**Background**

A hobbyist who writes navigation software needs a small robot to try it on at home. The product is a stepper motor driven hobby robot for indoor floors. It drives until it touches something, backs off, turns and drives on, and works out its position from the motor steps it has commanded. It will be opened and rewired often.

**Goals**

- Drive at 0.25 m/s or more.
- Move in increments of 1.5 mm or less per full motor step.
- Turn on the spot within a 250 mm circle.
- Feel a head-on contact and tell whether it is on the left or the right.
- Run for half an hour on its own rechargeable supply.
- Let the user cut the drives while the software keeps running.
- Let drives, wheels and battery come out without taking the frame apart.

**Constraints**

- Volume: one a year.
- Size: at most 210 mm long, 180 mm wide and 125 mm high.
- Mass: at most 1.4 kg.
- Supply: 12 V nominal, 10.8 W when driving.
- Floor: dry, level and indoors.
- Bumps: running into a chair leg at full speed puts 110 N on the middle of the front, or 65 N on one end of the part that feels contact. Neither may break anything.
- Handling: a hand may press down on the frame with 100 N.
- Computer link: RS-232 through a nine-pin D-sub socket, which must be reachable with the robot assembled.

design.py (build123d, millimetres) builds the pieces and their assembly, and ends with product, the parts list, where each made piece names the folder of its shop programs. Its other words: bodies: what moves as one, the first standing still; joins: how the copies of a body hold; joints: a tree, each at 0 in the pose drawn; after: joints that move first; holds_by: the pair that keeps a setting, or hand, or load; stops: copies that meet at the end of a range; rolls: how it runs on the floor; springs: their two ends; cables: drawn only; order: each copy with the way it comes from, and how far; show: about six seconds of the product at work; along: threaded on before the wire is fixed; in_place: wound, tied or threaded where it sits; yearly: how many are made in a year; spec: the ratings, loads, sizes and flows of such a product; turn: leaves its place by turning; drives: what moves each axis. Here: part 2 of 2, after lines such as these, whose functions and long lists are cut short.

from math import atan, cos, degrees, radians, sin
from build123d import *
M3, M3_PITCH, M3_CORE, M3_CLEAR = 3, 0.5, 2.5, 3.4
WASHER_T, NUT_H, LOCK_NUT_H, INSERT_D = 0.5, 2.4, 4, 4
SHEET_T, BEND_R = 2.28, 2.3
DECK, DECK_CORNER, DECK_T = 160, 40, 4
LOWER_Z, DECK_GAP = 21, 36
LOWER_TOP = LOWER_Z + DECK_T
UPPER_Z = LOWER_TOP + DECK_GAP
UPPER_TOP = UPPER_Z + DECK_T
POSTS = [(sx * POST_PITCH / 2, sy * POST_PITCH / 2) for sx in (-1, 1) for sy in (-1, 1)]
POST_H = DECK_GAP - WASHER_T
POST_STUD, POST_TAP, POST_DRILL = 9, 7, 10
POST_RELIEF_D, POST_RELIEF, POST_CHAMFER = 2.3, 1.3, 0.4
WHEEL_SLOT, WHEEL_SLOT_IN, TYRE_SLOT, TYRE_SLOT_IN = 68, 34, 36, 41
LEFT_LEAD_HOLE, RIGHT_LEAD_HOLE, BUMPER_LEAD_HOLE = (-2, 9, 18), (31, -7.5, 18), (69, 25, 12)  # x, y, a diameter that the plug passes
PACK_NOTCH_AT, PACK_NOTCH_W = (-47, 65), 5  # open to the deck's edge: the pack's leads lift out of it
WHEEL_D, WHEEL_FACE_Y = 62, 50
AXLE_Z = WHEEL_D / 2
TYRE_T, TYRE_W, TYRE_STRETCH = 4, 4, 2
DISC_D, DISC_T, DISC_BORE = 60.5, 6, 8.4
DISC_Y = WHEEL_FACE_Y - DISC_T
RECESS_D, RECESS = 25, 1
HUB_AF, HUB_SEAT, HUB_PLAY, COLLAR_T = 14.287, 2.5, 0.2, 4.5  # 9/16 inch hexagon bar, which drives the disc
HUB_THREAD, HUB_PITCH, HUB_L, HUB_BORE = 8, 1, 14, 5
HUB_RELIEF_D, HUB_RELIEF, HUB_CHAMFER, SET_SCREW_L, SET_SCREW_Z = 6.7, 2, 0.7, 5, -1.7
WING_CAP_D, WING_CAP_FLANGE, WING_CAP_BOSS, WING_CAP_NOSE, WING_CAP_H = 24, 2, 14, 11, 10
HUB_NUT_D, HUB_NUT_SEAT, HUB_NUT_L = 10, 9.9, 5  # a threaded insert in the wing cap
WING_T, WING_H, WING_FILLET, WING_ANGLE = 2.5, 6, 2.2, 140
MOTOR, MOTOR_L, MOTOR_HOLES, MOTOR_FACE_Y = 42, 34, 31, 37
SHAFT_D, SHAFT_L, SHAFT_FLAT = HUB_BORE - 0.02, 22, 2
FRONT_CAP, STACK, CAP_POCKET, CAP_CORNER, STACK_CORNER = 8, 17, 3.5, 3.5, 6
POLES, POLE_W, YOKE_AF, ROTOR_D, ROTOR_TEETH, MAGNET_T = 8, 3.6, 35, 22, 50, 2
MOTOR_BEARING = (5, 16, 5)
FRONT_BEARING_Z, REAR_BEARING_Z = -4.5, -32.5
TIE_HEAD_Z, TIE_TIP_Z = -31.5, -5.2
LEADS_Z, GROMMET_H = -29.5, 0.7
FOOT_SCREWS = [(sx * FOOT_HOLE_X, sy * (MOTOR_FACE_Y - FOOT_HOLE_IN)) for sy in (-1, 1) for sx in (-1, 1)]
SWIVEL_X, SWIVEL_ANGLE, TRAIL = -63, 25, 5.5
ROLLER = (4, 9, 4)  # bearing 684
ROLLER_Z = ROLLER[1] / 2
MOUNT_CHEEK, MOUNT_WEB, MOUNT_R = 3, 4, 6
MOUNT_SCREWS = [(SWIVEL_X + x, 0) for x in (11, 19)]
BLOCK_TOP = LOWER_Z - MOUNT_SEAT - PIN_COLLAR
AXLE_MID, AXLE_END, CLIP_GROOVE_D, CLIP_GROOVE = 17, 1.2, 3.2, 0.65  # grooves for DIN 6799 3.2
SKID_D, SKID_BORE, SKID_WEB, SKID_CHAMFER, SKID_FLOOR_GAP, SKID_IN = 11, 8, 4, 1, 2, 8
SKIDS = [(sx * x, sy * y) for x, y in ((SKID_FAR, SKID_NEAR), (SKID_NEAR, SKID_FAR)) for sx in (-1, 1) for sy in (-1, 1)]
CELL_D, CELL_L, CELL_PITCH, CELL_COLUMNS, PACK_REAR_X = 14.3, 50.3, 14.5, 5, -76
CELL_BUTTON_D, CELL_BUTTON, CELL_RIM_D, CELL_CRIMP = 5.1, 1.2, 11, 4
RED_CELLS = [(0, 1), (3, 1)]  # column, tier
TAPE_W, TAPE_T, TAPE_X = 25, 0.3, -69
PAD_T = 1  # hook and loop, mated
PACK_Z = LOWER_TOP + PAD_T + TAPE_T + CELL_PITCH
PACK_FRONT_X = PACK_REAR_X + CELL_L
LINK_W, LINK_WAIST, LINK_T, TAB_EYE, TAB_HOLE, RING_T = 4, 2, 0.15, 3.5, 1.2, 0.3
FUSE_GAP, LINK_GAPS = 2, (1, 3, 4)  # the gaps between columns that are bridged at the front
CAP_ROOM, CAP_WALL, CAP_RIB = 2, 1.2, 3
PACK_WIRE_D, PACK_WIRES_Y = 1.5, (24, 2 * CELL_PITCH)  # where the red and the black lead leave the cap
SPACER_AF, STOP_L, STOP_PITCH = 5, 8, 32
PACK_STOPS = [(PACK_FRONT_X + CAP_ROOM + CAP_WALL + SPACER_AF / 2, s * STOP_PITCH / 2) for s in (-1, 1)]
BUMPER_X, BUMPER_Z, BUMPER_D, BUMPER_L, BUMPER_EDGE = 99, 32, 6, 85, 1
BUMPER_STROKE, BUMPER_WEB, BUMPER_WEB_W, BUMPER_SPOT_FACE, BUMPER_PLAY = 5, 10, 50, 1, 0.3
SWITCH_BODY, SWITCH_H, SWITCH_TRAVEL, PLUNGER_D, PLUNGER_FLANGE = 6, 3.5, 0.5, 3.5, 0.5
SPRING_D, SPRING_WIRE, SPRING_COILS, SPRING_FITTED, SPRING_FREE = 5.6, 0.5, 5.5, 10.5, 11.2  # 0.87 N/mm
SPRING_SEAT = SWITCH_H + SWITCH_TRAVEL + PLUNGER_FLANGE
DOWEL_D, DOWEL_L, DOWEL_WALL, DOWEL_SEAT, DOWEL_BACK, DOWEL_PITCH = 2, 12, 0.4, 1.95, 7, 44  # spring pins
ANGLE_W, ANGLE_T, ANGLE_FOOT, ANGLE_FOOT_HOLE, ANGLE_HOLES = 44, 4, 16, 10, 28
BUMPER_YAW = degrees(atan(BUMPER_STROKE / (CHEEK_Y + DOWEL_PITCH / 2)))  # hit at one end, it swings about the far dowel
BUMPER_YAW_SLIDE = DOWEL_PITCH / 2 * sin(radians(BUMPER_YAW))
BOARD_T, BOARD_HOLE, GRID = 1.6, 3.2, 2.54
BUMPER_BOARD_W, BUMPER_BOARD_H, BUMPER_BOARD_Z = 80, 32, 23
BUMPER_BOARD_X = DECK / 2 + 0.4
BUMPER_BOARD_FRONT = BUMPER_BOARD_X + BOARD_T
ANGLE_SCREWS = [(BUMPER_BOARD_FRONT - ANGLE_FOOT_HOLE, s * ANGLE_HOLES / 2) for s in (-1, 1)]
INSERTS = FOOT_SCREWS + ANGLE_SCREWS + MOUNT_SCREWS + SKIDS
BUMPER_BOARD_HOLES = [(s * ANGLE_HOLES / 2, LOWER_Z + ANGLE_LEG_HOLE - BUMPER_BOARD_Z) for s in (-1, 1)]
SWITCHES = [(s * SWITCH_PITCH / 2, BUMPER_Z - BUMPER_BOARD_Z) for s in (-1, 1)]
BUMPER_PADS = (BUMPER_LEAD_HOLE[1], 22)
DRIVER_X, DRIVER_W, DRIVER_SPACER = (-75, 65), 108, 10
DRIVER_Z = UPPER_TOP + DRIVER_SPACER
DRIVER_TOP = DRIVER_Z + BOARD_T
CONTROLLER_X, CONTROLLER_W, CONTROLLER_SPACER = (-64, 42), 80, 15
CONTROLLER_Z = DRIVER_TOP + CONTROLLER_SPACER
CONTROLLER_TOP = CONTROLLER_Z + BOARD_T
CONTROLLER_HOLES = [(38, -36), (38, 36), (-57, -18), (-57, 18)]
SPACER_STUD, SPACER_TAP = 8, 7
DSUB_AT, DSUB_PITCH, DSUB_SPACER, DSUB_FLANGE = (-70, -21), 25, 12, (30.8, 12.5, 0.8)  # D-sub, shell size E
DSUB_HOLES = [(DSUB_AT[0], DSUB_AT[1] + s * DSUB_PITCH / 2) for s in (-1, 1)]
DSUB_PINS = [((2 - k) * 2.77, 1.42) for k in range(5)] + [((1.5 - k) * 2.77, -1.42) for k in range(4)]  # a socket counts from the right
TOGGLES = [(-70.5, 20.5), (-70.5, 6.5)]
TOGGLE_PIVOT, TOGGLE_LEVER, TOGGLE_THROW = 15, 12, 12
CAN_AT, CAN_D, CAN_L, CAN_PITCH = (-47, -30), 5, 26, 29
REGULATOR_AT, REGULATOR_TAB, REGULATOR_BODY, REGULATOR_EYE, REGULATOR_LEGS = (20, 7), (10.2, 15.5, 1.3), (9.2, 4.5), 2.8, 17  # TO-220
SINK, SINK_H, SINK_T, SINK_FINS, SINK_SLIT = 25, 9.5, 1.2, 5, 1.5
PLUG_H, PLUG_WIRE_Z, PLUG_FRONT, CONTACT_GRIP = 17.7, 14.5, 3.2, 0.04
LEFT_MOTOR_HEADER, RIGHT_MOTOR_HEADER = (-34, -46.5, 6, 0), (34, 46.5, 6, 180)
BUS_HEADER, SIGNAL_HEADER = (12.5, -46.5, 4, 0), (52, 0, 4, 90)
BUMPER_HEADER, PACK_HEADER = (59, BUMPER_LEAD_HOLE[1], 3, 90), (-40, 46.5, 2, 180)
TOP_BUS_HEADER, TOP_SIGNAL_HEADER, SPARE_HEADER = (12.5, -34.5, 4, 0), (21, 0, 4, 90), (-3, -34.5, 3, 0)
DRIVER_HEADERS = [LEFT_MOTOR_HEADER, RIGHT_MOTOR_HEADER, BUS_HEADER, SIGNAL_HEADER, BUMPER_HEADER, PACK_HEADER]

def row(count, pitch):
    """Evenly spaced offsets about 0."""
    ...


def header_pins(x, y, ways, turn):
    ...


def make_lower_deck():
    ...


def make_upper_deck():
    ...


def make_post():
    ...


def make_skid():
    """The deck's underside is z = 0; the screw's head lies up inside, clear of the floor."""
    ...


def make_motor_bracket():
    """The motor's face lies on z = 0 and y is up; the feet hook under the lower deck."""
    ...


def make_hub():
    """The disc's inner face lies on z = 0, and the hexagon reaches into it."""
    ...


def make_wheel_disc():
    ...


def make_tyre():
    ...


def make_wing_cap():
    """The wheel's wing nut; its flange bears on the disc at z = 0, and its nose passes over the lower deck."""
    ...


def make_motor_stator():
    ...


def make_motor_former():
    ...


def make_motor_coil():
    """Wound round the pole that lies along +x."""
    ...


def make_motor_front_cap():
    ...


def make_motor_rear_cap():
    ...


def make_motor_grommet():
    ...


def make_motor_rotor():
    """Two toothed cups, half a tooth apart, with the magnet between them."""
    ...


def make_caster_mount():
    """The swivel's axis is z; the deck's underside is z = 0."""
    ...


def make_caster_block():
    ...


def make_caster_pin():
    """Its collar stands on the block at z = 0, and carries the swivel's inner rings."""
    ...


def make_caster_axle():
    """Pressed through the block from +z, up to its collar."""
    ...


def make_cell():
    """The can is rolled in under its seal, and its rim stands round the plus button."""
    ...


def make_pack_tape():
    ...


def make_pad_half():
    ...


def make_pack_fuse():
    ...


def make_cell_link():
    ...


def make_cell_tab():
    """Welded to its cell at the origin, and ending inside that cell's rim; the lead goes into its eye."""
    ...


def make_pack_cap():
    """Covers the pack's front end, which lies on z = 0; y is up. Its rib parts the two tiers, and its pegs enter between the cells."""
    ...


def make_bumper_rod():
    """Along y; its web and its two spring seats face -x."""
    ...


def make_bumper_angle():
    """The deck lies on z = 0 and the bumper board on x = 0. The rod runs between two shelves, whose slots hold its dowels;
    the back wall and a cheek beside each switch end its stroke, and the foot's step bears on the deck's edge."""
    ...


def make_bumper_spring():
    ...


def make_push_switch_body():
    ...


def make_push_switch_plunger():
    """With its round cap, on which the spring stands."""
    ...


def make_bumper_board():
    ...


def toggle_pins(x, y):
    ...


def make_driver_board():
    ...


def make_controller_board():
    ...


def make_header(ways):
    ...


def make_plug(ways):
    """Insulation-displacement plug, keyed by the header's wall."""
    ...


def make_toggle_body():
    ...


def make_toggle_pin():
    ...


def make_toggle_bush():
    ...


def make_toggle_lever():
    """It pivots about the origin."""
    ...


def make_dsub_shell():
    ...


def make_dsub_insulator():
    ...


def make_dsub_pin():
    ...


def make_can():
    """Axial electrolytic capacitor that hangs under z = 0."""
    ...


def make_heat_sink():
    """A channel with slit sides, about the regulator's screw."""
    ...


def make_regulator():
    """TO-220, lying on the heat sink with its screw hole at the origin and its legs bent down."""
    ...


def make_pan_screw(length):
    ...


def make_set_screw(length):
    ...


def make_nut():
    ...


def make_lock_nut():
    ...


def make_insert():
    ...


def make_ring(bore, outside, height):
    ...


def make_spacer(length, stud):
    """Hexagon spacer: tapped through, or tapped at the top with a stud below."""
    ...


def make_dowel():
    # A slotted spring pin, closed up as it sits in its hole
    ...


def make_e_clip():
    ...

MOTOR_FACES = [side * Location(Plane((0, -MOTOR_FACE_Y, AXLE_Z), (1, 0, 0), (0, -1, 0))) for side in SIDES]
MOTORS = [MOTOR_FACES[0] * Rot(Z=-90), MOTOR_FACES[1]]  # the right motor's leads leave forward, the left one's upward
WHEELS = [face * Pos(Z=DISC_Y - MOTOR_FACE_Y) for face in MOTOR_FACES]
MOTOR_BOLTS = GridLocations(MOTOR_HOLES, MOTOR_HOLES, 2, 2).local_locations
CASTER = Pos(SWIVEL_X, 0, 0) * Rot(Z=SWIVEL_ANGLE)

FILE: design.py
ROLLER_AXLE = CASTER * Pos(-TRAIL, 0, ROLLER_Z) * Rot(X=90)
ROLLERS = [ROLLER_AXLE * Rot(X=turn) * Pos(Z=AXLE_MID / 2) for turn in (0, 180)]
SWIVEL_BEARINGS = [CASTER * Pos(Z=LOWER_Z - k * ROLLER[2]) for k in (2, 1)]
BUMPER_BOARD = Location(Plane((BUMPER_BOARD_X, 0, BUMPER_BOARD_Z), (0, 1, 0), (1, 0, 0)))
BUMPER_SOCKET = BUMPER_BOARD * Pos(*BUMPER_PADS) * Rot(X=180)
PUSH_SWITCHES = [BUMPER_BOARD * Pos(x, y, BOARD_T) for x, y in SWITCHES]
TOGGLE_PLACES = [Pos(x, y, DRIVER_TOP) for x, y in TOGGLES]
DSUB = Pos(*DSUB_AT, DRIVER_TOP) * Rot(Z=90)
FLIP = Rot(X=180)
REGULATOR = Pos(*REGULATOR_AT, DRIVER_TOP)
UNDER_DECK = [Pos(x, y, LOWER_Z - t) * FLIP for places, t in ((FOOT_SCREWS, SHEET_T), (ANGLE_SCREWS, ANGLE_T), (MOUNT_SCREWS, MOUNT_WEB), (SKIDS, SKID_WEB)) for x, y in places]
BOARD_SEATS = [Pos(x, y, z) for places, z in ((POSTS, DRIVER_TOP), (CONTROLLER_HOLES, CONTROLLER_TOP)) for x, y in places]
ON_WASHER = Pos(Z=WASHER_T)
CELL_Y = row(CELL_COLUMNS, CELL_PITCH)
CELL_Z = [PACK_Z + z for z in row(2, CELL_PITCH)]
BLACK_CELLS = [(column, tier) for tier in (0, 1) for column in range(CELL_COLUMNS) if (column, tier) not in RED_CELLS]
PLUS_FORWARD = [(column, column % 2) for column in range(CELL_COLUMNS)]


def cell_place(column, tier):
    """Neighbours lie opposite ways round; the lower right cell has its plus end forward."""
    forward = (column, tier) in PLUS_FORWARD
    return Pos(PACK_REAR_X if forward else PACK_FRONT_X, CELL_Y[column], CELL_Z[tier]) * Rot(Y=90 if forward else -90)


def front_bridge(gap):
    """Between two columns, on the upper and the lower tier in turn."""
    return Pos(PACK_FRONT_X, CELL_Y[gap] - CELL_PITCH / 2, CELL_Z[gap % 2]) * Rot(0, 90, 90)


def on_board(header):
    x, y, ways, turn = header
    return Pos(x, y, DRIVER_TOP if header in DRIVER_HEADERS else CONTROLLER_TOP) * Rot(Z=turn)


if __name__ == "__main__":
    pan6, pan8, pan10 = make_pan_screw(6), make_pan_screw(8), make_pan_screw(10)
    nut, lock_nut, insert = make_nut(), make_lock_nut(), make_insert()
    washer, spring_washer = make_ring(3.2, 7, WASHER_T), make_ring(3.2, 7, WASHER_T)
    post, skid, bracket, hub, disc, tyre = make_post(), make_skid(), make_motor_bracket(), make_hub(), make_wheel_disc(), make_tyre()
    wing_cap, hub_nut = make_wing_cap(), make_ring(HUB_THREAD, HUB_NUT_D, HUB_NUT_L)
    bumper_spring, stop = make_bumper_spring(), make_spacer(STOP_L, 0)
    stator, former, coil, rotor = make_motor_stator(), make_motor_former(), make_motor_coil(), make_motor_rotor()
    front_cap, rear_cap, grommet = make_motor_front_cap(), make_motor_rear_cap(), make_motor_grommet()
    motor_bearing, wave_washer, tie_screw = make_ring(*MOTOR_BEARING), make_ring(12, 15.6, WASHER_T), make_pan_screw(TIE_TIP_Z - TIE_HEAD_Z)
    set_screw, dowel, e_clip = make_set_screw(SET_SCREW_L), make_dowel(), make_e_clip()
    roller_inner, roller_outer = make_ring(ROLLER[0], 5.6, ROLLER[2]), make_ring(5.7, ROLLER[1], ROLLER[2])
    cell, link, tab, pad_half = make_cell(), make_cell_link(), make_cell_tab(), make_pad_half()
    cell_ring = make_ring(CELL_BUTTON_D + 0.4, CELL_D - 0.4, RING_T)
    switch_body, plunger = make_push_switch_body(), make_push_switch_plunger()
    toggle_body, toggle_pin, toggle_bush, toggle_lever = make_toggle_body(), make_toggle_pin(), make_toggle_bush(), make_toggle_lever()
    deck_spacer, board_spacer, dsub_spacer = make_spacer(DRIVER_SPACER, 0), make_spacer(CONTROLLER_SPACER, SPACER_STUD), make_spacer(DSUB_SPACER, SPACER_STUD)
    headers, plugs, dsub_pin = {n: make_header(n) for n in (2, 3, 4, 6)}, {n: make_plug(n) for n in (2, 3, 4, 6)}, make_dsub_pin()

    assembly = Compound(children=[
        Pos(Z=LOWER_Z) * make_lower_deck(),  # Lower deck-1
        Pos(Z=UPPER_Z) * make_upper_deck(),  # Upper deck-1
        *[Pos(x, y, LOWER_TOP) * post for x, y in POSTS],  # Post
        *[Pos(x, y, UPPER_Z - WASHER_T) * washer for x, y in POSTS],  # Deck washer
        *[Pos(x, y, LOWER_Z - WASHER_T) * spring_washer for x, y in POSTS],  # Post spring washer
        *[Pos(x, y, LOWER_Z - WASHER_T) * FLIP * pan10 for x, y in POSTS],  # Post screw
        *[Pos(x, y, UPPER_TOP) * deck_spacer for x, y in POSTS],  # Deck spacer
        *[Pos(x, y, LOWER_Z) * skid for x, y in SKIDS],  # Skid
        *[face * bracket for face in MOTOR_FACES],  # Motor bracket
        *[face * bolt * Pos(Z=SHEET_T) * spring_washer for face in MOTOR_FACES for bolt in MOTOR_BOLTS],  # Motor spring washer
        *[face * bolt * Pos(Z=SHEET_T) * ON_WASHER * pan6 for face in MOTOR_FACES for bolt in MOTOR_BOLTS],  # Motor screw
        *[Pos(x, y, LOWER_TOP) * insert for x, y in INSERTS],  # Deck insert
        *[seat * spring_washer for seat in UNDER_DECK],  # Foot spring washer
        *[seat * ON_WASHER * pan6 for seat in UNDER_DECK[:len(FOOT_SCREWS)]],  # Foot screw
        *[seat * ON_WASHER * pan8 for seat in UNDER_DECK[len(FOOT_SCREWS):]],  # Mount screw
        *[motor * front_cap for motor in MOTORS],  # Motor front cap
        *[motor * stator for motor in MOTORS],  # Motor stator
        *[motor * rear_cap for motor in MOTORS],  # Motor rear cap
        *[motor * grommet for motor in MOTORS],  # Motor grommet
        *[motor * end * former for motor in MOTORS for end in (Pos(Z=-FRONT_CAP), Pos(Z=-FRONT_CAP - STACK) * FLIP)],  # Motor former
        *[motor * Pos(Z=-FRONT_CAP - STACK / 2) * Rot(Z=k * 360 / POLES) * coil for motor in MOTORS for k in range(POLES)],  # Motor coil
        *[motor * Pos(Z=z) * motor_bearing for motor in MOTORS for z in (FRONT_BEARING_Z, REAR_BEARING_Z)],  # Motor bearing
        *[motor * Pos(Z=REAR_BEARING_Z - WASHER_T) * wave_washer for motor in MOTORS],  # Motor wave washer
        *[motor * bolt * Pos(Z=TIE_HEAD_Z) * FLIP * tie_screw for motor in MOTORS for bolt in MOTOR_BOLTS],  # Motor tie screw
        *[face * rotor for face in MOTOR_FACES],  # Motor rotor
        *[wheel * hub for wheel in WHEELS],  # Hub
        *[wheel * Pos(0, SHAFT_FLAT + SET_SCREW_L, SET_SCREW_Z) * Rot(X=-90) * set_screw for wheel in WHEELS],  # Set screw
        *[wheel * disc for wheel in WHEELS],  # Wheel disc
        *[wheel * Pos(Z=(DISC_T - TYRE_W) / 2) * tyre for wheel in WHEELS],  # Tyre
        *[wheel * Pos(Z=DISC_T - RECESS) * Rot(Z=WING_ANGLE) * wing_cap for wheel in WHEELS],  # Wing cap
        *[wheel * Pos(Z=DISC_T - RECESS) * hub_nut for wheel in WHEELS],  # Hub nut
        Pos(SWIVEL_X, 0, LOWER_Z) * make_caster_mount(),  # Caster mount-1
        CASTER * make_caster_block(),  # Caster block-1
        CASTER * Pos(Z=BLOCK_TOP) * make_caster_pin(),  # Caster pin-1
        *[bearing * roller_inner for bearing in SWIVEL_BEARINGS],  # Swivel inner ring
        *[bearing * roller_outer for bearing in SWIVEL_BEARINGS],  # Swivel outer ring
        Pos(SWIVEL_X, 0, LOWER_Z) * e_clip,  # Swivel clip-1
        ROLLER_AXLE * make_caster_axle(),  # Caster axle-1
        *[roller * roller_inner for roller in ROLLERS],  # Roller inner ring
        *[roller * roller_outer for roller in ROLLERS],  # Roller outer ring
        *[roller * Pos(Z=ROLLER[2]) * Rot(Z=-90) * e_clip for roller in ROLLERS],  # Roller clip
        *[cell_place(*at) * cell for at in BLACK_CELLS],  # Black cell
        *[cell_place(*at) * cell for at in RED_CELLS],  # Red cell
        Location(Plane((TAPE_X, 0, PACK_Z), (0, 1, 0), (1, 0, 0))) * make_pack_tape(),  # Pack tape-1
        Pos(TAPE_X + TAPE_W / 2, 0, LOWER_TOP) * pad_half,  # Hook tape-1
        Pos(TAPE_X + TAPE_W / 2, 0, LOWER_TOP + PAD_T / 2) * pad_half,  # Loop tape-1
        *[cell_place(*at) * Pos(Z=CELL_L - CELL_BUTTON) * cell_ring for at in PLUS_FORWARD],  # Cell ring
        *[Pos(PACK_REAR_X, y, PACK_Z) * Rot(Y=-90) * link for y in CELL_Y],  # Cell link
        *[front_bridge(gap) * link for gap in LINK_GAPS],  # Cell link
        front_bridge(FUSE_GAP) * make_pack_fuse(),  # Pack fuse-1
        *[Pos(PACK_FRONT_X, CELL_Y[k], CELL_Z[k]) * Rot(0, 90, turn) * tab for k, turn in ((0, -90), (-1, 180))],  # Cell tab
        Location(Plane((PACK_FRONT_X, 0, PACK_Z), (0, 1, 0), (1, 0, 0))) * make_pack_cap(),  # Pack cap-1
        *[Pos(x, y, UPPER_Z - STOP_L) * Rot(Z=30) * stop for x, y in PACK_STOPS],  # Pack stop
        *[Pos(x, y, UPPER_TOP) * spring_washer for x, y in PACK_STOPS],  # Stop spring washer
        *[Pos(x, y, UPPER_TOP) * ON_WASHER * pan10 for x, y in PACK_STOPS],  # Stop screw
        Pos(BUMPER_BOARD_FRONT, 0, LOWER_Z) * make_bumper_angle(),  # Bumper angle-1
        BUMPER_BOARD * make_bumper_board(),  # Bumper board-1
        *[BUMPER_BOARD * Pos(x, y, BOARD_T) * FLIP * insert for x, y in BUMPER_BOARD_HOLES],  # Angle insert
        *[BUMPER_BOARD * Pos(x, y) * FLIP * spring_washer for x, y in BUMPER_BOARD_HOLES],  # Angle spring washer
        *[BUMPER_BOARD * Pos(x, y) * FLIP * ON_WASHER * pan6 for x, y in BUMPER_BOARD_HOLES],  # Angle screw
        *[place * switch_body for place in PUSH_SWITCHES],  # Push switch
        *[place * plunger for place in PUSH_SWITCHES],  # Push switch plunger
        *[place * Pos(Z=SPRING_SEAT) * bumper_spring for place in PUSH_SWITCHES],  # Bumper spring
        Pos(BUMPER_X, 0, BUMPER_Z) * make_bumper_rod(),  # Bumper rod-1
        *[Pos(BUMPER_X - DOWEL_BACK, y, BUMPER_Z - DOWEL_L / 2) * dowel for y in row(2, DOWEL_PITCH)],  # Dowel
        Pos(Z=DRIVER_Z) * make_driver_board(),  # Driver board-1
        REGULATOR * make_heat_sink(),  # Heat sink-1
        REGULATOR * make_regulator(),  # Regulator-1
        REGULATOR * Pos(Z=SINK_T + REGULATOR_TAB[2]) * pan10,  # Sink screw-1
        Pos(*REGULATOR_AT, DRIVER_Z) * FLIP * lock_nut,  # Sink nut-1
        Pos(Z=CONTROLLER_Z) * make_controller_board(),  # Controller board-1
        *[Pos(x, y, DRIVER_TOP) * board_spacer for x, y in CONTROLLER_HOLES],  # Board spacer
        *[Pos(x, y, DRIVER_TOP) * dsub_spacer for x, y in DSUB_HOLES],  # Socket spacer
        *[Pos(x, y, DRIVER_Z - WASHER_T) * spring_washer for x, y in CONTROLLER_HOLES + DSUB_HOLES],  # Spacer spring washer
        *[Pos(x, y, DRIVER_Z - WASHER_T - NUT_H) * nut for x, y in CONTROLLER_HOLES + DSUB_HOLES],  # Spacer nut
        *[seat * spring_washer for seat in BOARD_SEATS],  # Board spring washer
        *[seat * ON_WASHER * pan6 for seat in BOARD_SEATS],  # Board screw
        *[Pos(x, y, DRIVER_TOP + DSUB_SPACER + DSUB_FLANGE[2]) * pan6 for x, y in DSUB_HOLES],  # Socket screw
        DSUB * make_dsub_shell(),  # Serial socket shell-1
        DSUB * make_dsub_insulator(),  # Serial socket-1
        *[DSUB * Pos(u, v) * dsub_pin for u, v in DSUB_PINS],  # Serial socket pin
        TOGGLE_PLACES[0] * toggle_body,  # Main switch-1
        TOGGLE_PLACES[1] * toggle_body,  # Motor switch-1
        *[Pos(x, y, DRIVER_TOP) * toggle_pin for t in TOGGLES for x, y in toggle_pins(*t)],  # Toggle pin
        *[place * toggle_bush for place in TOGGLE_PLACES],  # Toggle bush
        *[place * Pos(Z=TOGGLE_PIVOT) * Rot(X=TOGGLE_THROW) * toggle_lever for place in TOGGLE_PLACES],  # Toggle lever
        Pos(*CAN_AT, CONTROLLER_Z) * make_can(),  # Buffer capacitor-1
        *[on_board(h) * headers[6] for h in (LEFT_MOTOR_HEADER, RIGHT_MOTOR_HEADER)],  # Motor header
        *[on_board(h) * headers[4] for h in (BUS_HEADER, SIGNAL_HEADER, TOP_BUS_HEADER, TOP_SIGNAL_HEADER)],  # Link header
        *[place * headers[3] for place in (on_board(BUMPER_HEADER), on_board(SPARE_HEADER), BUMPER_SOCKET)],  # Sensor header
        on_board(PACK_HEADER) * headers[2],  # Battery header-1
        *[on_board(h) * plugs[6] for h in (LEFT_MOTOR_HEADER, RIGHT_MOTOR_HEADER)],  # Motor plug
        *[on_board(h) * plugs[4] for h in (BUS_HEADER, TOP_BUS_HEADER)],  # Bus plug
        *[on_board(h) * plugs[4] for h in (SIGNAL_HEADER, TOP_SIGNAL_HEADER)],  # Signal plug
        *[place * plugs[3] for place in (on_board(BUMPER_HEADER), BUMPER_SOCKET)],  # Bumper plug
        on_board(PACK_HEADER) * plugs[2],  # Battery plug-1
    ])


# Cables

WIRE_D, WIRE_PITCH = 1.3, 1.45
X, Y, Z = Vector(1, 0, 0), Vector(0, 1, 0), Vector(0, 0, 1)
RAINBOW = ["#6fb6cf", "#2f8f46", "#e3c62a", "#e07a28", "#c8283c", "#6b3a2a"]
LOOSE = ["#e3c62a", "#e3c62a", "#6b3a2a", "#c8502a", "#e8e4d8", "#e8e4d8"]


def lead(point, heading, across, pitch=WIRE_PITCH, layers=1):
    """A station of a loom: its wires lie side by side along across, in one layer or two."""
    return Vector(point), Vector(heading).normalized(), Vector(across).normalized(), pitch, layers


def at_plug(place, way=1):
    """The station at a plug's mouth, leaving it (1) or entering it (-1)."""
    mouth = Plane(place * Pos(0, 1 - PLUG_FRONT, PLUG_WIRE_Z))
    return lead(mouth.origin, -way * mouth.y_dir, mouth.x_dir, GRID)


def loom(colours, stations, d=WIRE_D):
    wires = []
    for k, colour in enumerate(colours):
        through = []
        for point, heading, across, pitch, layers in stations:
            spot = point + across * row(len(colours) // layers, pitch)[k // layers] + heading.cross(across) * row(layers, pitch)[k % layers]
            through.append(["frame", list(spot), list(heading)])
        wires.append({"d": d, "finish": colour + " plastic", "through": through})
    return wires


DECK_RUN = UPPER_TOP + 1.5
LOOP_Z = (DECK_RUN + DRIVER_TOP + PLUG_WIRE_Z) / 2
LEADS_Y = MOTOR_FACE_Y + LEADS_Z
LEFT_X, RIGHT_X = LEFT_MOTOR_HEADER[0], RIGHT_MOTOR_HEADER[0]
CAP_X, PACK_RUN = PACK_FRONT_X + CAP_ROOM / 2, UPPER_Z - 2.2
EYE_Y, CHANNEL_Z, PACK_BEND = CELL_Y[0] - TAB_EYE, PACK_Z + 4, 3 * PACK_WIRE_D


def pack_lead(side):
    """Out of the cap, in which hot melt holds it, back over the pack, behind the far post, up through the deck's notch and into the battery plug.
    The red lead (side -1) passes outside the black one to pin 1, the board's plus; the black one goes to pin 2, its ground."""
    y, (notch_x, notch_y) = PACK_WIRES_Y[side > 0], PACK_NOTCH_AT
    beside, mouth, (pin_x, _) = side * (PACK_WIRE_D / 2 + 0.1), at_plug(on_board(PACK_HEADER))[0], header_pins(*PACK_HEADER)[side > 0]
    return [lead((CAP_X, y, PACK_RUN - PACK_BEND), Z, X), lead((CAP_X - PACK_BEND, y, PACK_RUN), -X, Y), lead((-46, 28 + beside, PACK_RUN - 1), -X, Y),
            lead((-59 + beside, 42, PACK_RUN - 2), Y, X), lead((-56 + beside, 59 - beside, PACK_RUN - 4), (1, 1, 0), Z),
            lead((notch_x + 0.7 * beside, notch_y - 0.7 * beside, UPPER_Z + DECK_T / 2), Z, X), lead((PACK_HEADER[0], 62 - side * GRID / 2, LOOP_Z + 3), (0.15, -0.15, 1), X),
            lead((pin_x, mouth.Y, mouth.Z), -Y, X)]


cables = [
    *loom(RAINBOW, [
        at_plug(on_board(LEFT_MOTOR_HEADER)), lead((LEFT_X + 1, -66, LOOP_Z + 2), -Z, X, 1.6), lead((LEFT_X + 1, -48, DECK_RUN), Y, X),
        lead((LEFT_X + 1, -10, DECK_RUN), Y, X), lead((LEFT_X + 1, 8, DECK_RUN + 1.5), Y, X), lead((-20, 21, DECK_RUN + 3), X, -Y),
        lead((-5, 12, DECK_RUN), (1, -0.8, -0.8), (-0.6, -0.8, 0), layers=2), lead((0, LEADS_Y, UPPER_Z - 4), -Z, -X, layers=2),
        lead((0, LEADS_Y, AXLE_Z + MOTOR / 2 - 1), -Z, -X, layers=2)]),
    *loom(LOOSE, [
        at_plug(on_board(RIGHT_MOTOR_HEADER)), lead((RIGHT_X - 1, 64, LOOP_Z), -Z, -X, 1.6), lead((RIGHT_X - 3, 48, DECK_RUN), -Y, -X),
        lead((RIGHT_X - 3, 26, DECK_RUN), -Y, -X), lead((RIGHT_LEAD_HOLE[0], 3, DECK_RUN + 4), -Y, -X),
        lead((*RIGHT_LEAD_HOLE[:2], UPPER_Z), -Z, -X), lead((*RIGHT_LEAD_HOLE[:2], AXLE_Z + 9), -Z, -X, layers=2),
        lead((MOTOR / 2 + GROMMET_H, -LEADS_Y, AXLE_Z), -X, Z, layers=2), lead((MOTOR / 2 - 1, -LEADS_Y, AXLE_Z), -X, Z, layers=2)]),
    *loom(["#8c8896", "#77708a", "#8c8896", "#b4b4b8"], [
        at_plug(on_board(TOP_BUS_HEADER)), lead((BUS_HEADER[0], -50, CONTROLLER_TOP + PLUG_WIRE_Z - 1), (0, -1, -0.2), X, 1.8),
        lead((BUS_HEADER[0], -58, CONTROLLER_TOP + 5.5), -Z, X, 1.8), at_plug(on_board(BUS_HEADER), -1)]),
    *loom(["#1c1c20"] * 4, [
        at_plug(on_board(TOP_SIGNAL_HEADER)), lead((44, SIGNAL_HEADER[1], CONTROLLER_TOP + PLUG_WIRE_Z - 2), (1, 0, -0.15), Y),
        lead((62, SIGNAL_HEADER[1], CONTROLLER_TOP + 5.5), -Z, Y, 1.8), at_plug(on_board(SIGNAL_HEADER), -1)]),
    *loom(["#1c1c20", "#2a3a5a", "#1c1c20"], [
        at_plug(on_board(BUMPER_HEADER)), lead((BUMPER_LEAD_HOLE[0] + 2, BUMPER_LEAD_HOLE[1], LOOP_Z + 2), -Z, Y),
        lead((*BUMPER_LEAD_HOLE[:2], UPPER_Z + 1), (-0.25, 0, -1), Y), at_plug(BUMPER_SOCKET, -1)]),
    *loom(["#c8283c"], [
        lead((CAP_X, EYE_Y, CELL_Z[0]), Z, X), lead((CAP_X, EYE_Y, CHANNEL_Z - PACK_BEND), Z, X), lead((CAP_X, EYE_Y + PACK_BEND, CHANNEL_Z), Y, X),
        lead((CAP_X, PACK_WIRES_Y[0] - PACK_BEND, CHANNEL_Z), Y, X), lead((CAP_X, PACK_WIRES_Y[0], CHANNEL_Z + PACK_BEND), Z, X), *pack_lead(-1)], PACK_WIRE_D),
    *loom(["#1c1c20"], [lead((CAP_X, CELL_Y[-1], CELL_Z[1] + TAB_EYE), Z, X), *pack_lead(1)], PACK_WIRE_D),
]


# Product

def copies(name, *numbers):
    return [f"{name}-{n}" for n in numbers]


def first(name, count, start=1):
    return copies(name, *range(start, start + count))


def made(folder, material, finish, **more):
    return {"folder": folder, "material": material, "finish": finish, **more}


def part_of(unit, finish, material, grams, **more):
    return {"bought": unit, "finish": finish, "material": material, "grams": grams, **more}


def thread(male, start, end, d=M3, pitch=M3_PITCH):
    return {"male": male, "d": d, "pitch": pitch, "from": list(start), "to": list(end)}


def spacer(length, grams):
    return part_of(f"hexagon spacer M3 x {length}, male-female", "nickel", "brass C360", grams, threads=[
        thread(True, (0, 0, 0), (0, 0, -SPACER_STUD)), thread(False, (0, 0, length), (0, 0, length - SPACER_TAP))])


STEPPER = "hybrid stepper motor NEMA 17, 42 x 34, 1.8 deg, 12 V 0.4 A with both coils on, 0.15 N m, six leads"
PUSH_SWITCH = "momentary push switch 6 x 6 with round cap, 1.6 N, 0.5 mm travel, bears 50 N, 12 V 0.05 A"
CELL = "rechargeable nickel-metal hydride cell AA (HR6), 1.2 V 1300 mAh"
TOGGLE = "miniature toggle switch SPDT, 30 V 3 A, board pins"
HOOK_AND_LOOP = "self-adhesive hook-and-loop tape 25 mm, low profile"
SOCKET = "D-sub socket, 9 ways, upright board pins"
RED, DECK_GREY, WHITE, PLUG_GREY, BLACK = "#b0142c plastic", "#6d776e plastic", "#e9e7de plastic", "#a9b2a8 plastic", "#17171a plastic"
MOTOR_PARTS = {"Motor front cap": 1, "Motor stator": 1, "Motor rear cap": 1, "Motor grommet": 1, "Motor former": 2, "Motor coil": POLES,
               "Motor bearing": 2, "Motor wave washer": 1, "Motor tie screw": 4, "Motor rotor": 1}
WHEEL_PARTS = ["Motor rotor", "Hub", "Set screw", "Wheel disc", "Tyre", "Wing cap", "Hub nut"]
CELL_AT = dict(zip(BLACK_CELLS + RED_CELLS, first("Black cell", len(BLACK_CELLS)) + first("Red cell", len(RED_CELLS))))
CELLS = [CELL_AT[column, tier] for tier in (0, 1) for column in range(CELL_COLUMNS)]
BRIDGES = {**dict(zip(LINK_GAPS, first("Cell link", len(LINK_GAPS), CELL_COLUMNS + 1))), FUSE_GAP: "Pack fuse-1"}
SWITCH_NAMES = ("right switch", "left switch")
TOGGLE_CASES = {1: "Main switch-1", 2: "Motor switch-1"}
DOWNWARD, UPWARD, FORWARD, BACKWARD = [0, 0, -1], [0, 0, 1], [1, 0, 0], [-1, 0, 0]
ROLLER_AXIS = Plane(ROLLER_AXLE).z_dir


def put(names, way, travel=20):
    return {"put": names, "from": list(way), "travel": travel}


def screwed(washers, screws, way):
    return [put(washers, way), put(screws, way, 30)]


def drive_unit(n):
    out = [0, -1 if n == 1 else 1, 0]
    return {"group": f"drive {n}", "steps": [
        {"put": [name for part, count in MOTOR_PARTS.items() for name in first(part, count, (n - 1) * count + 1)]},
        put([f"Motor bracket-{n}"], out, 45), *screwed(first("Motor spring washer", 4, 4 * n - 3), first("Motor screw", 4, 4 * n - 3), out),
        put([f"Hub-{n}"], out, 30), put([f"Set screw-{n}"], UPWARD)]}


def wheel_on(n):
    """The wheel comes up through its slot beyond the shaft's end, and the wing cap in between the decks."""
    out, shaft_end = -Y if n == 1 else Y, MOTOR_FACE_Y + SHAFT_L + 0.5
    return [{"group": f"wheel {n}", "steps": [{"put": [f"Wheel disc-{n}"]}, put([f"Tyre-{n}"], out, 30)]},
            {"put": [f"@wheel {n}"], "path": [list(out * (shaft_end - DISC_Y)), list(-Z * WHEEL_D)]},
            {"group": f"wing nut {n}", "steps": [{"put": [f"Wing cap-{n}"]}, put([f"Hub nut-{n}"], -out)]},
            {"put": [f"@wing nut {n}"], "path": [list(out * (shaft_end - WHEEL_FACE_Y + RECESS)), list(Z * WING_CAP_D / 2), list(out * WHEEL_SLOT / 2)]}]


def toggle(n):
    return [TOGGLE_CASES[n], f"Toggle bush-{n}", f"Toggle lever-{n}", *first("Toggle pin", 3, 3 * n - 2)]


product = {
    "name": "Stepper motor driven hobby robot",
    "yearly": 1,
    "pieces": {
        "Lower deck": made("lower_deck", "acrylic", DECK_GREY),
        "Upper deck": made("upper_deck", "acrylic", DECK_GREY),
        "Post": made("post", "brass C360", "nickel", threads=[
            thread(False, (0, 0, 0), (0, 0, POST_TAP)), thread(True, (0, 0, POST_H + POST_RELIEF), (0, 0, POST_H + POST_STUD))]),
        "Skid": made("skid", "PA12", BLACK),
        "Motor bracket": made("motor_bracket", "brass C260", "brass"),
        "Hub": made("hub", "brass C360", "brass", threads=[
            thread(True, (0, 0, HUB_SEAT + HUB_RELIEF), (0, 0, HUB_L), HUB_THREAD, HUB_PITCH),
            thread(False, (0, HUB_AF / 2, SET_SCREW_Z), (0, HUB_BORE / 2, SET_SCREW_Z))]),
        "Wheel disc": made("wheel_disc", "PA12", RED),
        "Tyre": made("tyre", "silicone", WHITE),
        "Wing cap": made("wing_cap", "PA12", RED),
        "Caster mount": made("caster_mount", "PA12", WHITE),
        "Caster block": made("caster_block", "brass C360", "brass"),
        "Caster pin": made("caster_pin", "stainless steel 303", "stainless steel"),  # cold-drawn bar, yield at least 400 MPa
        "Caster axle": made("caster_axle", "stainless steel 303", "stainless steel"),
        "Pack cap": made("pack_cap", "PA12", BLACK),
        "Bumper rod": made("bumper_rod", "PA12", RED),
        "Bumper angle": made("bumper_angle", "PA12", WHITE),
        "Bumper spring": made("bumper_spring", "spring steel", "steel"),
        "Bumper board": made("bumper_board", "FR4", "#6b4a26 plastic"),
        "Driver board": made("driver_board", "FR4", "#a89468 plastic"),
        "Controller board": made("controller_board", "FR4", "#55603f plastic"),
        "Motor front cap": part_of(STEPPER, "aluminium", "aluminium A380", 24, threads=[
            thread(False, tuple(bolt.position), tuple(bolt.position - Z * FRONT_CAP)) for bolt in MOTOR_BOLTS]),
        "Motor stator": part_of(STEPPER, "blackened steel", "electrical steel M400-50A", 100),
        "Motor rear cap": part_of(STEPPER, "aluminium", "aluminium A380", 26),
        "Motor grommet": part_of(STEPPER, BLACK, "PA6", 0.2),
        "Motor former": part_of(STEPPER, WHITE, "PA6", 0.5),
        "Motor coil": part_of(STEPPER, "copper", "copper", 2.5),
        "Motor bearing": part_of(STEPPER, "steel", "bearing steel 100Cr6", 4.5),
        "Motor wave washer": part_of(STEPPER, "steel", "spring steel", 0.2),
        "Motor tie screw": part_of(STEPPER, "zinc steel", "bolt steel 23MnB4", 1.5),
        "Motor rotor": part_of(STEPPER, "steel", "stainless steel 303", 44),
        **{f"{use} {ring} ring": {"bought": "BEARING 684"} for use in ("Roller", "Swivel") for ring in ("inner", "outer")},
        **{name: {"bought": "DIN6799 3.2"} for name in ("Roller clip", "Swivel clip")},
        "Black cell": part_of(CELL, "#24221c paint", "steel DC01", 22),
        "Red cell": part_of(CELL, "#8e1c30 paint", "steel DC01", 22),
        "Cell ring": part_of("self-adhesive fish-paper insulating ring for AA cells", "#3c5a48 plastic", "card", 0.05),
        "Cell link": part_of("pre-cut nickel-plated welding strip for AA cells, 0.15 x 4", "nickel", "steel DC01", 0.06),
        "Cell tab": part_of("nickel-plated welding tag with solder eye, 0.15 x 4", "nickel", "steel DC01", 0.03),
        "Pack tape": part_of("self-adhesive PVC tape 25 mm, two turns", "#d9b40a plastic", "PVC", 2, flexible=True),
        **{name: part_of(HOOK_AND_LOOP, BLACK, "PA6", 0.4) for name in ("Hook tape", "Loop tape")},
        "Pack fuse": part_of("resettable PTC strap fuse, 15 V, 1.75 A hold", "nickel", "nickel silver", 0.3),
        "Pack stop": part_of(f"hexagon spacer M3 x {STOP_L}, tapped through", "nickel", "brass C360", 1, threads=[thread(False, (0, 0, 0), (0, 0, STOP_L))]),
        "Push switch": part_of(PUSH_SWITCH, BLACK, "PA6", 0.8),
        "Push switch plunger": part_of(PUSH_SWITCH, "#b4b8b8 plastic", "ABS", 0.2),
        "Main switch": part_of(TOGGLE, "#1c4a9a plastic", "PA6", 2),
        "Motor switch": part_of(TOGGLE, "#221a26 plastic", "PA6", 2),
        "Toggle pin": part_of(TOGGLE, "nickel", "brass C260", 0.06),
        "Toggle bush": part_of(TOGGLE, "nickel", "brass C360", 1.2),
        "Toggle lever": part_of(TOGGLE, "chrome", "brass C360", 0.7),
        "Serial socket": part_of(SOCKET, "#2a6488 plastic", "PBT-GF30", 2),
        "Serial socket shell": part_of(SOCKET, "nickel", "steel DC01", 3.5),
        "Serial socket pin": part_of(SOCKET, "nickel", "brass C260", 0.05),
        "Regulator": part_of("voltage regulator L7805, TO-220, 5 V 1.5 A", BLACK, "copper", 2),
        "Heat sink": part_of("finger heat sink for TO-220, 25 x 25 x 9.5, 20 K/W", "black paint", "aluminium 1050-H14", 3.2),
        "Buffer capacitor": part_of("axial electrolytic capacitor 100 uF 16 V, 5 x 26", "aluminium", "aluminium 1050-H14", 1),
        "Motor header": part_of("locking header 2.54 mm, 6 ways, 3 A", WHITE, "PA6", 0.8),
        "Link header": part_of("locking header 2.54 mm, 4 ways, 3 A", WHITE, "PA6", 0.5),
        "Sensor header": part_of("locking header 2.54 mm, 3 ways, 3 A", WHITE, "PA6", 0.4),
        "Battery header": part_of("locking header 2.54 mm, 2 ways, 3 A", WHITE, "PA6", 0.3),
        "Motor plug": part_of("keyed plug 2.54 mm, 6 ways, 3 A", PLUG_GREY, "PA6", 1.5),
        "Bus plug": part_of("keyed plug 2.54 mm, 4 ways, 3 A, grey", PLUG_GREY, "PA6", 1),
        "Signal plug": part_of("keyed plug 2.54 mm, 4 ways, 3 A, black", BLACK, "PA6", 1),
        "Bumper plug": part_of("keyed plug 2.54 mm, 3 ways, 3 A", BLACK, "PA6", 0.8),
        "Battery plug": part_of("keyed plug 2.54 mm, 2 ways, 3 A", BLACK, "PA6", 0.5),
        "Deck spacer": part_of(f"hexagon spacer M3 x {DRIVER_SPACER}, tapped through", "nickel", "brass C360", 1.3, threads=[
            thread(False, (0, 0, 0), (0, 0, DRIVER_SPACER))]),
        "Board spacer": spacer(CONTROLLER_SPACER, 2.7),
        "Socket spacer": spacer(DSUB_SPACER, 2.2),
        "Hub nut": part_of("knurled heat-set insert M8 x 1, 10 x 5", "brass", "brass C360", 1.3, threads=[
            thread(False, (0, 0, 0), (0, 0, HUB_NUT_L), HUB_THREAD, HUB_PITCH)]),
        "Set screw": {"bought": "ISO4026 M3x5"},  # on the shaft's flat; it and the socket screws take locking varnish
        "Dowel": part_of("slotted spring pin ISO 8752, 2 x 12", "blackened steel", "spring steel", 0.2),
        **{name: {"bought": "INSERT M3x4"} for name in ("Deck insert", "Angle insert")},
        **{name: {"bought": "ISO7045 M3x10"} for name in ("Post screw", "Stop screw", "Sink screw")},
        "Mount screw": {"bought": "ISO7045 M3x8"},
        **{name: {"bought": "ISO7045 M3x6"} for name in ("Motor screw", "Foot screw", "Angle screw", "Board screw", "Socket screw")},
        "Sink nut": {"bought": "ISO10511 M3"},
        "Spacer nut": {"bought": "ISO4032 M3"},

        "Deck washer": {"bought": "ISO7089 M3"},
        **{f"{under} spring washer": {"bought": "DIN137 M3"} for under in ("Post", "Motor", "Foot", "Stop", "Angle", "Spacer", "Board")},
    },
    "bodies": {
        "frame": ["Lower deck-1"],
        "right wheel": [f"{part}-1" for part in WHEEL_PARTS],
        "left wheel": [f"{part}-2" for part in WHEEL_PARTS],
        "caster": ["Caster block-1", "Caster pin-1", "Caster axle-1", *first("Roller inner ring", 2), *first("Roller clip", 2),
                   *first("Swivel inner ring", 2), "Swivel clip-1"],
        "right roller": ["Roller outer ring-1"],
        "left roller": ["Roller outer ring-2"],
        "bumper": ["Bumper rod-1", *first("Dowel", 2)],
        "right switch": ["Push switch plunger-1"],
        "left switch": ["Push switch plunger-2"],
        "main toggle": ["Toggle lever-1"],
        "motor toggle": ["Toggle lever-2"],
    },
    "joins": [
        *[[f"Dowel-{n}", "Bumper rod-1", "press"] for n in (1, 2)],
        *[[f"Tyre-{n}", f"Wheel disc-{n}", "press"] for n in (1, 2)],  # stretched over the lip into its groove
        *[[name, "Lower deck-1", "press"] for name in first("Deck insert", len(INSERTS))],  # knurled and melted in
        *[[name, "Bumper angle-1", "press"] for name in first("Angle insert", 2)],  # likewise
        *[[f"Hub nut-{n}", f"Wing cap-{n}", "press"] for n in (1, 2)],  # likewise
        ["Caster pin-1", "Caster block-1", "press"], ["Caster axle-1", "Caster block-1", "press"],
        *[[f"Roller inner ring-{n}", "Caster axle-1", "press"] for n in (1, 2)],  # a k5 seat drawn size on size
        *[[f"Swivel {ring} ring-{n}", seat, "press"] for ring, seat in (("inner", "Caster pin-1"), ("outer", "Caster mount-1")) for n in (1, 2)],
        *[[f"Roller clip-{n}", "Caster axle-1", "snap"] for n in (1, 2)], ["Swivel clip-1", "Caster pin-1", "snap"],
        *[["Pack tape-1", cell, "glue"] for cell in CELLS],
        ["Loop tape-1", "Pack tape-1", "glue"], ["Hook tape-1", "Lower deck-1", "glue"],
        ["Loop tape-1", "Hook tape-1", "glue"],
        *[[ring, CELL_AT[at], "glue"] for ring, at in zip(first("Cell ring", CELL_COLUMNS), PLUS_FORWARD)],
        *[["Pack cap-1", cell, "glue"] for at, cell in CELL_AT.items() if at not in PLUS_FORWARD],  # hot melt, on the rim and round the pegs
        # Links, fuse and tabs are spot-welded with a twin electrode, from one side; no iron touches a cell, and the tabs come with their leads on
        *[[f"Cell link-{column + 1}", cell, "weld"] for (column, tier), cell in CELL_AT.items()],
        *[[name, CELL_AT[column, gap % 2], "weld"] for gap, name in BRIDGES.items() for column in (gap - 1, gap)],
        ["Cell tab-1", CELLS[0], "weld"], ["Cell tab-2", CELLS[-1], "weld"],
        # Board parts are soft-soldered
        *[[name, "Bumper board-1", "solder"] for name in (*first("Push switch", 2), "Sensor header-3")],
        *[[name, "Driver board-1", "solder"] for name in (
            *first("Motor header", 2), *first("Link header", 2), "Sensor header-1", "Battery header-1", "Regulator-1",
            *first("Toggle pin", 6), *first("Serial socket pin", 9))],
        *[[name, "Controller board-1", "solder"] for name in (*first("Link header", 2, 3), "Sensor header-2", "Buffer capacitor-1")],
        # A toggle's pins are sealed into its case, and its bush is crimped on
        *[[pin, case, "glue"] for n, case in TOGGLE_CASES.items() for pin in first("Toggle pin", 3, 3 * n - 2)],
        *[[f"Toggle bush-{n}", case, "crimp"] for n, case in TOGGLE_CASES.items()],
        # A plug is held by its sprung contacts and comes off by hand
        *[[plug, header, "press"] for plug, header in zip(
            [*first("Motor plug", 2), *first("Bus plug", 2), *first("Signal plug", 2), *first("Bumper plug", 2), "Battery plug-1"],
            [*first("Motor header", 2), *copies("Link header", 1, 3, 2, 4), *copies("Sensor header", 1, 3), "Battery header-1"])],
    ],
    "joints": [
        {"name": "right wheel", "type": "hinge", "on": "frame", "moves": "right wheel", "at": [0, -MOTOR_FACE_Y, AXLE_Z], "axis": [0, 1, 0]},
        {"name": "left wheel", "type": "hinge", "on": "frame", "moves": "left wheel", "at": [0, MOTOR_FACE_Y, AXLE_Z], "axis": [0, 1, 0]},
        {"name": "swivel", "type": "hinge", "on": "frame", "moves": "caster", "at": [SWIVEL_X, 0, BLOCK_TOP], "axis": [0, 0, 1]},
        *[{"name": name, "type": "hinge", "on": "caster", "moves": name, "at": list((roller * Pos(Z=ROLLER[2] / 2)).position), "axis": list(-ROLLER_AXIS)}
          for name, roller in zip(("right roller", "left roller"), ROLLERS)],
        {"name": "bumper", "type": "turn-slide", "on": "frame", "moves": "bumper", "at": [BUMPER_X - DOWEL_BACK, 0, BUMPER_Z], "axis": BACKWARD, "about": UPWARD,
         "range": {"slide": [0, BUMPER_STROKE], "turn": [-BUMPER_YAW, BUMPER_YAW]}, "after": {"bumper.slide": BUMPER_YAW_SLIDE}},
        *[{"name": name, "type": "slide", "on": "frame", "moves": name, "at": list((place * Pos(Z=SWITCH_H)).position), "axis": BACKWARD, "range": [0, SWITCH_TRAVEL]}
          for name, place in zip(SWITCH_NAMES, PUSH_SWITCHES)],
        *[{"name": name, "type": "hinge", "on": "frame", "moves": name, "at": [x, y, DRIVER_TOP + TOGGLE_PIVOT], "axis": BACKWARD,
           "range": [0, 2 * TOGGLE_THROW], "holds_by": [f"Toggle bush-{n}", f"Toggle lever-{n}"]}
          for n, name, (x, y) in zip((1, 2), ("main toggle", "motor toggle"), TOGGLES)],
    ],
    "stops": [
        {"joint": "bumper.slide", "at": 0, "between": ["Dowel-1", "Bumper angle-1"]},
        {"joint": "bumper.slide", "at": BUMPER_STROKE, "between": ["Bumper rod-1", "Bumper angle-1"]},
        *[{"joint": name, "at": at, "between": [f"Push switch plunger-{n}", f"Push switch-{n}"]} for n, name in enumerate(SWITCH_NAMES, 1) for at in (0, SWITCH_TRAVEL)]],
    # Each spring rests at 0.6 N, closes its switch after 1.6 mm and ends at 4.5 N, the most that a switch feels; the plunger comes out again before the rod is home.
    # The springs take about half of a bump at full speed; the braking motors and the angle's wall or cheek take the rest
    "springs": [{"copy": f"Bumper spring-{n}", "from": [name, list((place * Pos(Z=SPRING_SEAT)).position)],
                 "to": ["bumper", list((place * Pos(Z=SPRING_SEAT + SPRING_FITTED)).position)]}
                for n, name, place in zip((1, 2), SWITCH_NAMES, PUSH_SWITCHES)],
    "drives": [{"joint": name, "by": [f"Motor stator-{n}", f"Motor rotor-{n}"], "rated": 0.05, "peak": 0.11, "speed": 540}
               for n, name in ((1, "right wheel"), (2, "left wheel"))],
    "rolls": {"along": FORWARD, "wheels": [["right wheel", "Tyre-1"], ["left wheel", "Tyre-2"],
                                           ["right roller", "Roller outer ring-1"], ["left roller", "Roller outer ring-2"]]},
    # 12 V rail, 0.9 A: ten AA NiMH cells, 1300 mAh, with a PTC fuse in the pack; red and black leads to the battery plug, which also
    # goes on a NiMH charger; then a T1.6A fuse, a 2 A Schottky diode against wrong polarity and the main toggle.
    # Motor rail, 0.65 A: behind the motor toggle, which cuts both drives and is the robot's stop; the red lamp shows it.
    # 5 V rail, 0.25 A: a 7805 behind the main toggle, on a heat sink (2 W from a full pack, junction at 80 C); the green lamp shows it.
    # It feeds the bridges' logic, and the grey ribbon takes 0.15 A of it and the I2C bus to the controller.
    # Left motor, 2 x 0.16 A: U3, an L293D good for 0.6 A a coil, and the rainbow ribbon. Right motor: U4, the same, and six loose leads.
    # There are no brakes or encoders: the coils hold the wheels, and the steps are counted.
    # Bumper switches: three leads to the driver board, then the black ribbon, with the serial line, to the controller's interrupt pins.
    "cables": cables,
    "order": [
        {"put": ["Lower deck-1"]}, put(first("Deck insert", len(INSERTS)), UPWARD), put(["Hook tape-1"], UPWARD),
        put(first("Post", 4), UPWARD, 50), *screwed(first("Post spring washer", 4), first("Post screw", 4), DOWNWARD),
        put(first("Skid", len(SKIDS)), DOWNWARD), *screwed(first("Foot spring washer", len(SKIDS), 9), first("Mount screw", len(SKIDS), 5), DOWNWARD),
        put(first("Deck washer", 4), UPWARD),
        {"group": "upper deck", "steps": [
            {"put": ["Upper deck-1"]}, put(first("Pack stop", 2), DOWNWARD), *screwed(first("Stop spring washer", 2), first("Stop screw", 2), UPWARD)]},
        put(["@upper deck"], UPWARD, 30), put(first("Deck spacer", 4), UPWARD),
        # Drives, wheels, caster, bumper and pack go into the finished chassis, and come out of it the same way
        drive_unit(1), put(["@drive 1"], DOWNWARD, 60),
        drive_unit(2), put(["@drive 2"], DOWNWARD, 60),
        *screwed(first("Foot spring washer", 4), first("Foot screw", 4), DOWNWARD), *wheel_on(1), *wheel_on(2),
        {"group": "caster", "steps": [
            {"put": ["Caster block-1"]}, put(["Caster axle-1"], ROLLER_AXIS, 30), put(["Caster pin-1"], UPWARD), put(["Caster mount-1"], UPWARD),
            *[put([f"Swivel inner ring-{n}", f"Swivel outer ring-{n}"], UPWARD) for n in (1, 2)], put(["Swivel clip-1"], BACKWARD),
            put(["Roller inner ring-1", "Roller outer ring-1"], ROLLER_AXIS), put(["Roller inner ring-2", "Roller outer ring-2"], -ROLLER_AXIS),
            put(first("Roller clip", 1), UPWARD), put(first("Roller clip", 1, 2), DOWNWARD)]},
        put(["@caster"], DOWNWARD, 30), *screwed(first("Foot spring washer", 2, 7), first("Mount screw", 2, 3), DOWNWARD),
        {"group": "bumper", "steps": [
            {"put": ["Bumper angle-1"]}, put(first("Angle insert", 2), BACKWARD),
            put(["Bumper rod-1"], FORWARD), put(first("Dowel", 2), UPWARD, 30), put(first("Bumper spring", 2), BACKWARD),
            {"group": "switches", "steps": [
                {"put": ["Bumper board-1"]}, put(["Sensor header-3"], BACKWARD), *[put([f"Push switch-{n}", f"Push switch plunger-{n}"], FORWARD) for n in (1, 2)]]},
            put(["@switches"], BACKWARD, 30), *screwed(first("Angle spring washer", 2), first("Angle screw", 2), BACKWARD)]},
        put(["@bumper"], FORWARD, 30), *screwed(first("Foot spring washer", 2, 5), first("Mount screw", 2), DOWNWARD),
        {"group": "pack", "steps": [
            {"put": CELLS[:1]}, *[put([cell], UPWARD, 30) for cell in CELLS[1:]],
            {"put": ["Pack tape-1"], "in_place": "wound"}, put(first("Cell ring", CELL_COLUMNS), FORWARD),
            put(first("Cell link", CELL_COLUMNS), BACKWARD), put([*BRIDGES.values(), *first("Cell tab", 2)], FORWARD),
            put(["Pack cap-1"], FORWARD), put(["Loop tape-1"], DOWNWARD)]},
        {"put": ["@pack"], "path": [[0, 0, 1], [-70, 0, 0]]},
        {"group": "driver", "steps": [
            {"put": ["Driver board-1"]},
            put([*first("Motor header", 2), *first("Link header", 2), "Sensor header-1", "Battery header-1"], UPWARD),
            put(["Heat sink-1"], UPWARD), put(["Regulator-1"], UPWARD), put(["Sink screw-1"], UPWARD), put(["Sink nut-1"], DOWNWARD),
            put(first("Board spacer", 4) + first("Socket spacer", 2), UPWARD, 30),
            put(first("Spacer spring washer", 6), DOWNWARD), put(first("Spacer nut", 6), DOWNWARD),
            put(["Serial socket-1", "Serial socket shell-1", *first("Serial socket pin", 9)], UPWARD, 30), put(first("Socket screw", 2), UPWARD),
            put(toggle(1), UPWARD, 30), put(toggle(2), UPWARD, 30)]},
        put(["@driver"], UPWARD, 30), *screwed(first("Board spring washer", 4), first("Board screw", 4), UPWARD),
        {"group": "controller", "steps": [
            {"put": ["Controller board-1"]}, put([*first("Link header", 2, 3), "Sensor header-2"], UPWARD), put(["Buffer capacitor-1"], DOWNWARD)]},
        put(["@controller"], UPWARD, 30), *screwed(first("Board spring washer", 4, 5), first("Board screw", 4, 5), UPWARD),
        put([*first("Motor plug", 2), *first("Bus plug", 2), *first("Signal plug", 2), "Bumper plug-1"], UPWARD, 35),
        {"put": ["Bumper plug-2"], "path": [[-9, 0, 0], [0, 70, 0]]}, put(["Battery plug-1"], UPWARD, 35),
    ],
    "show": [
        {"move": {"roll": 30, "swivel": -SWIVEL_ANGLE}, "seconds": 0.5},
        {"move": {"roll": 250}, "seconds": 1.3, "steady": True},
        {"move": {"roll": 250 + BUMPER_STROKE, "bumper.slide": BUMPER_STROKE, "right switch": SWITCH_TRAVEL, "left switch": SWITCH_TRAVEL}, "seconds": 0.3},
        {"move": {"roll": 215, "bumper.slide": 0, "right switch": 0, "left switch": 0, "swivel": 180 - SWIVEL_ANGLE}, "seconds": 0.7},
        {"move": {"roll": 20}, "seconds": 1.2, "steady": True},
        {"move": {"roll": 55, "swivel": 360 - SWIVEL_ANGLE}, "seconds": 0.7},
        {"move": {"roll": 140}, "seconds": 0.6},
        {"move": {"roll": 140 + BUMPER_STROKE, "bumper.slide": BUMPER_YAW_SLIDE, "bumper.turn": -BUMPER_YAW, "right switch": SWITCH_TRAVEL}, "seconds": 0.3},
        {"move": {"roll": 130, "bumper.slide": 0, "bumper.turn": 0, "right switch": 0}, "seconds": 0.3},
        {"move": {"motor toggle": 2 * TOGGLE_THROW, "main toggle": 2 * TOGGLE_THROW}, "seconds": 0.3},
    ],
    "spec": {"grams": 1210, "volts": 12, "watts": 10.8, "run_hours": 0.5,
             "loads": [*[{"on": "Bumper rod-1", "newtons": force, "way": BACKWARD, "at": [BUMPER_X, y, BUMPER_Z]}  # a chair leg, met at full speed
                         for y, force in ((0, 110), (BUMPER_EDGE - BUMPER_L / 2, 65))],
                       {"on": "Upper deck-1", "newtons": 100, "way": DOWNWARD}],  # a hand
             "mates": [["Motor bracket-1", "NEMA 17"]]},
}
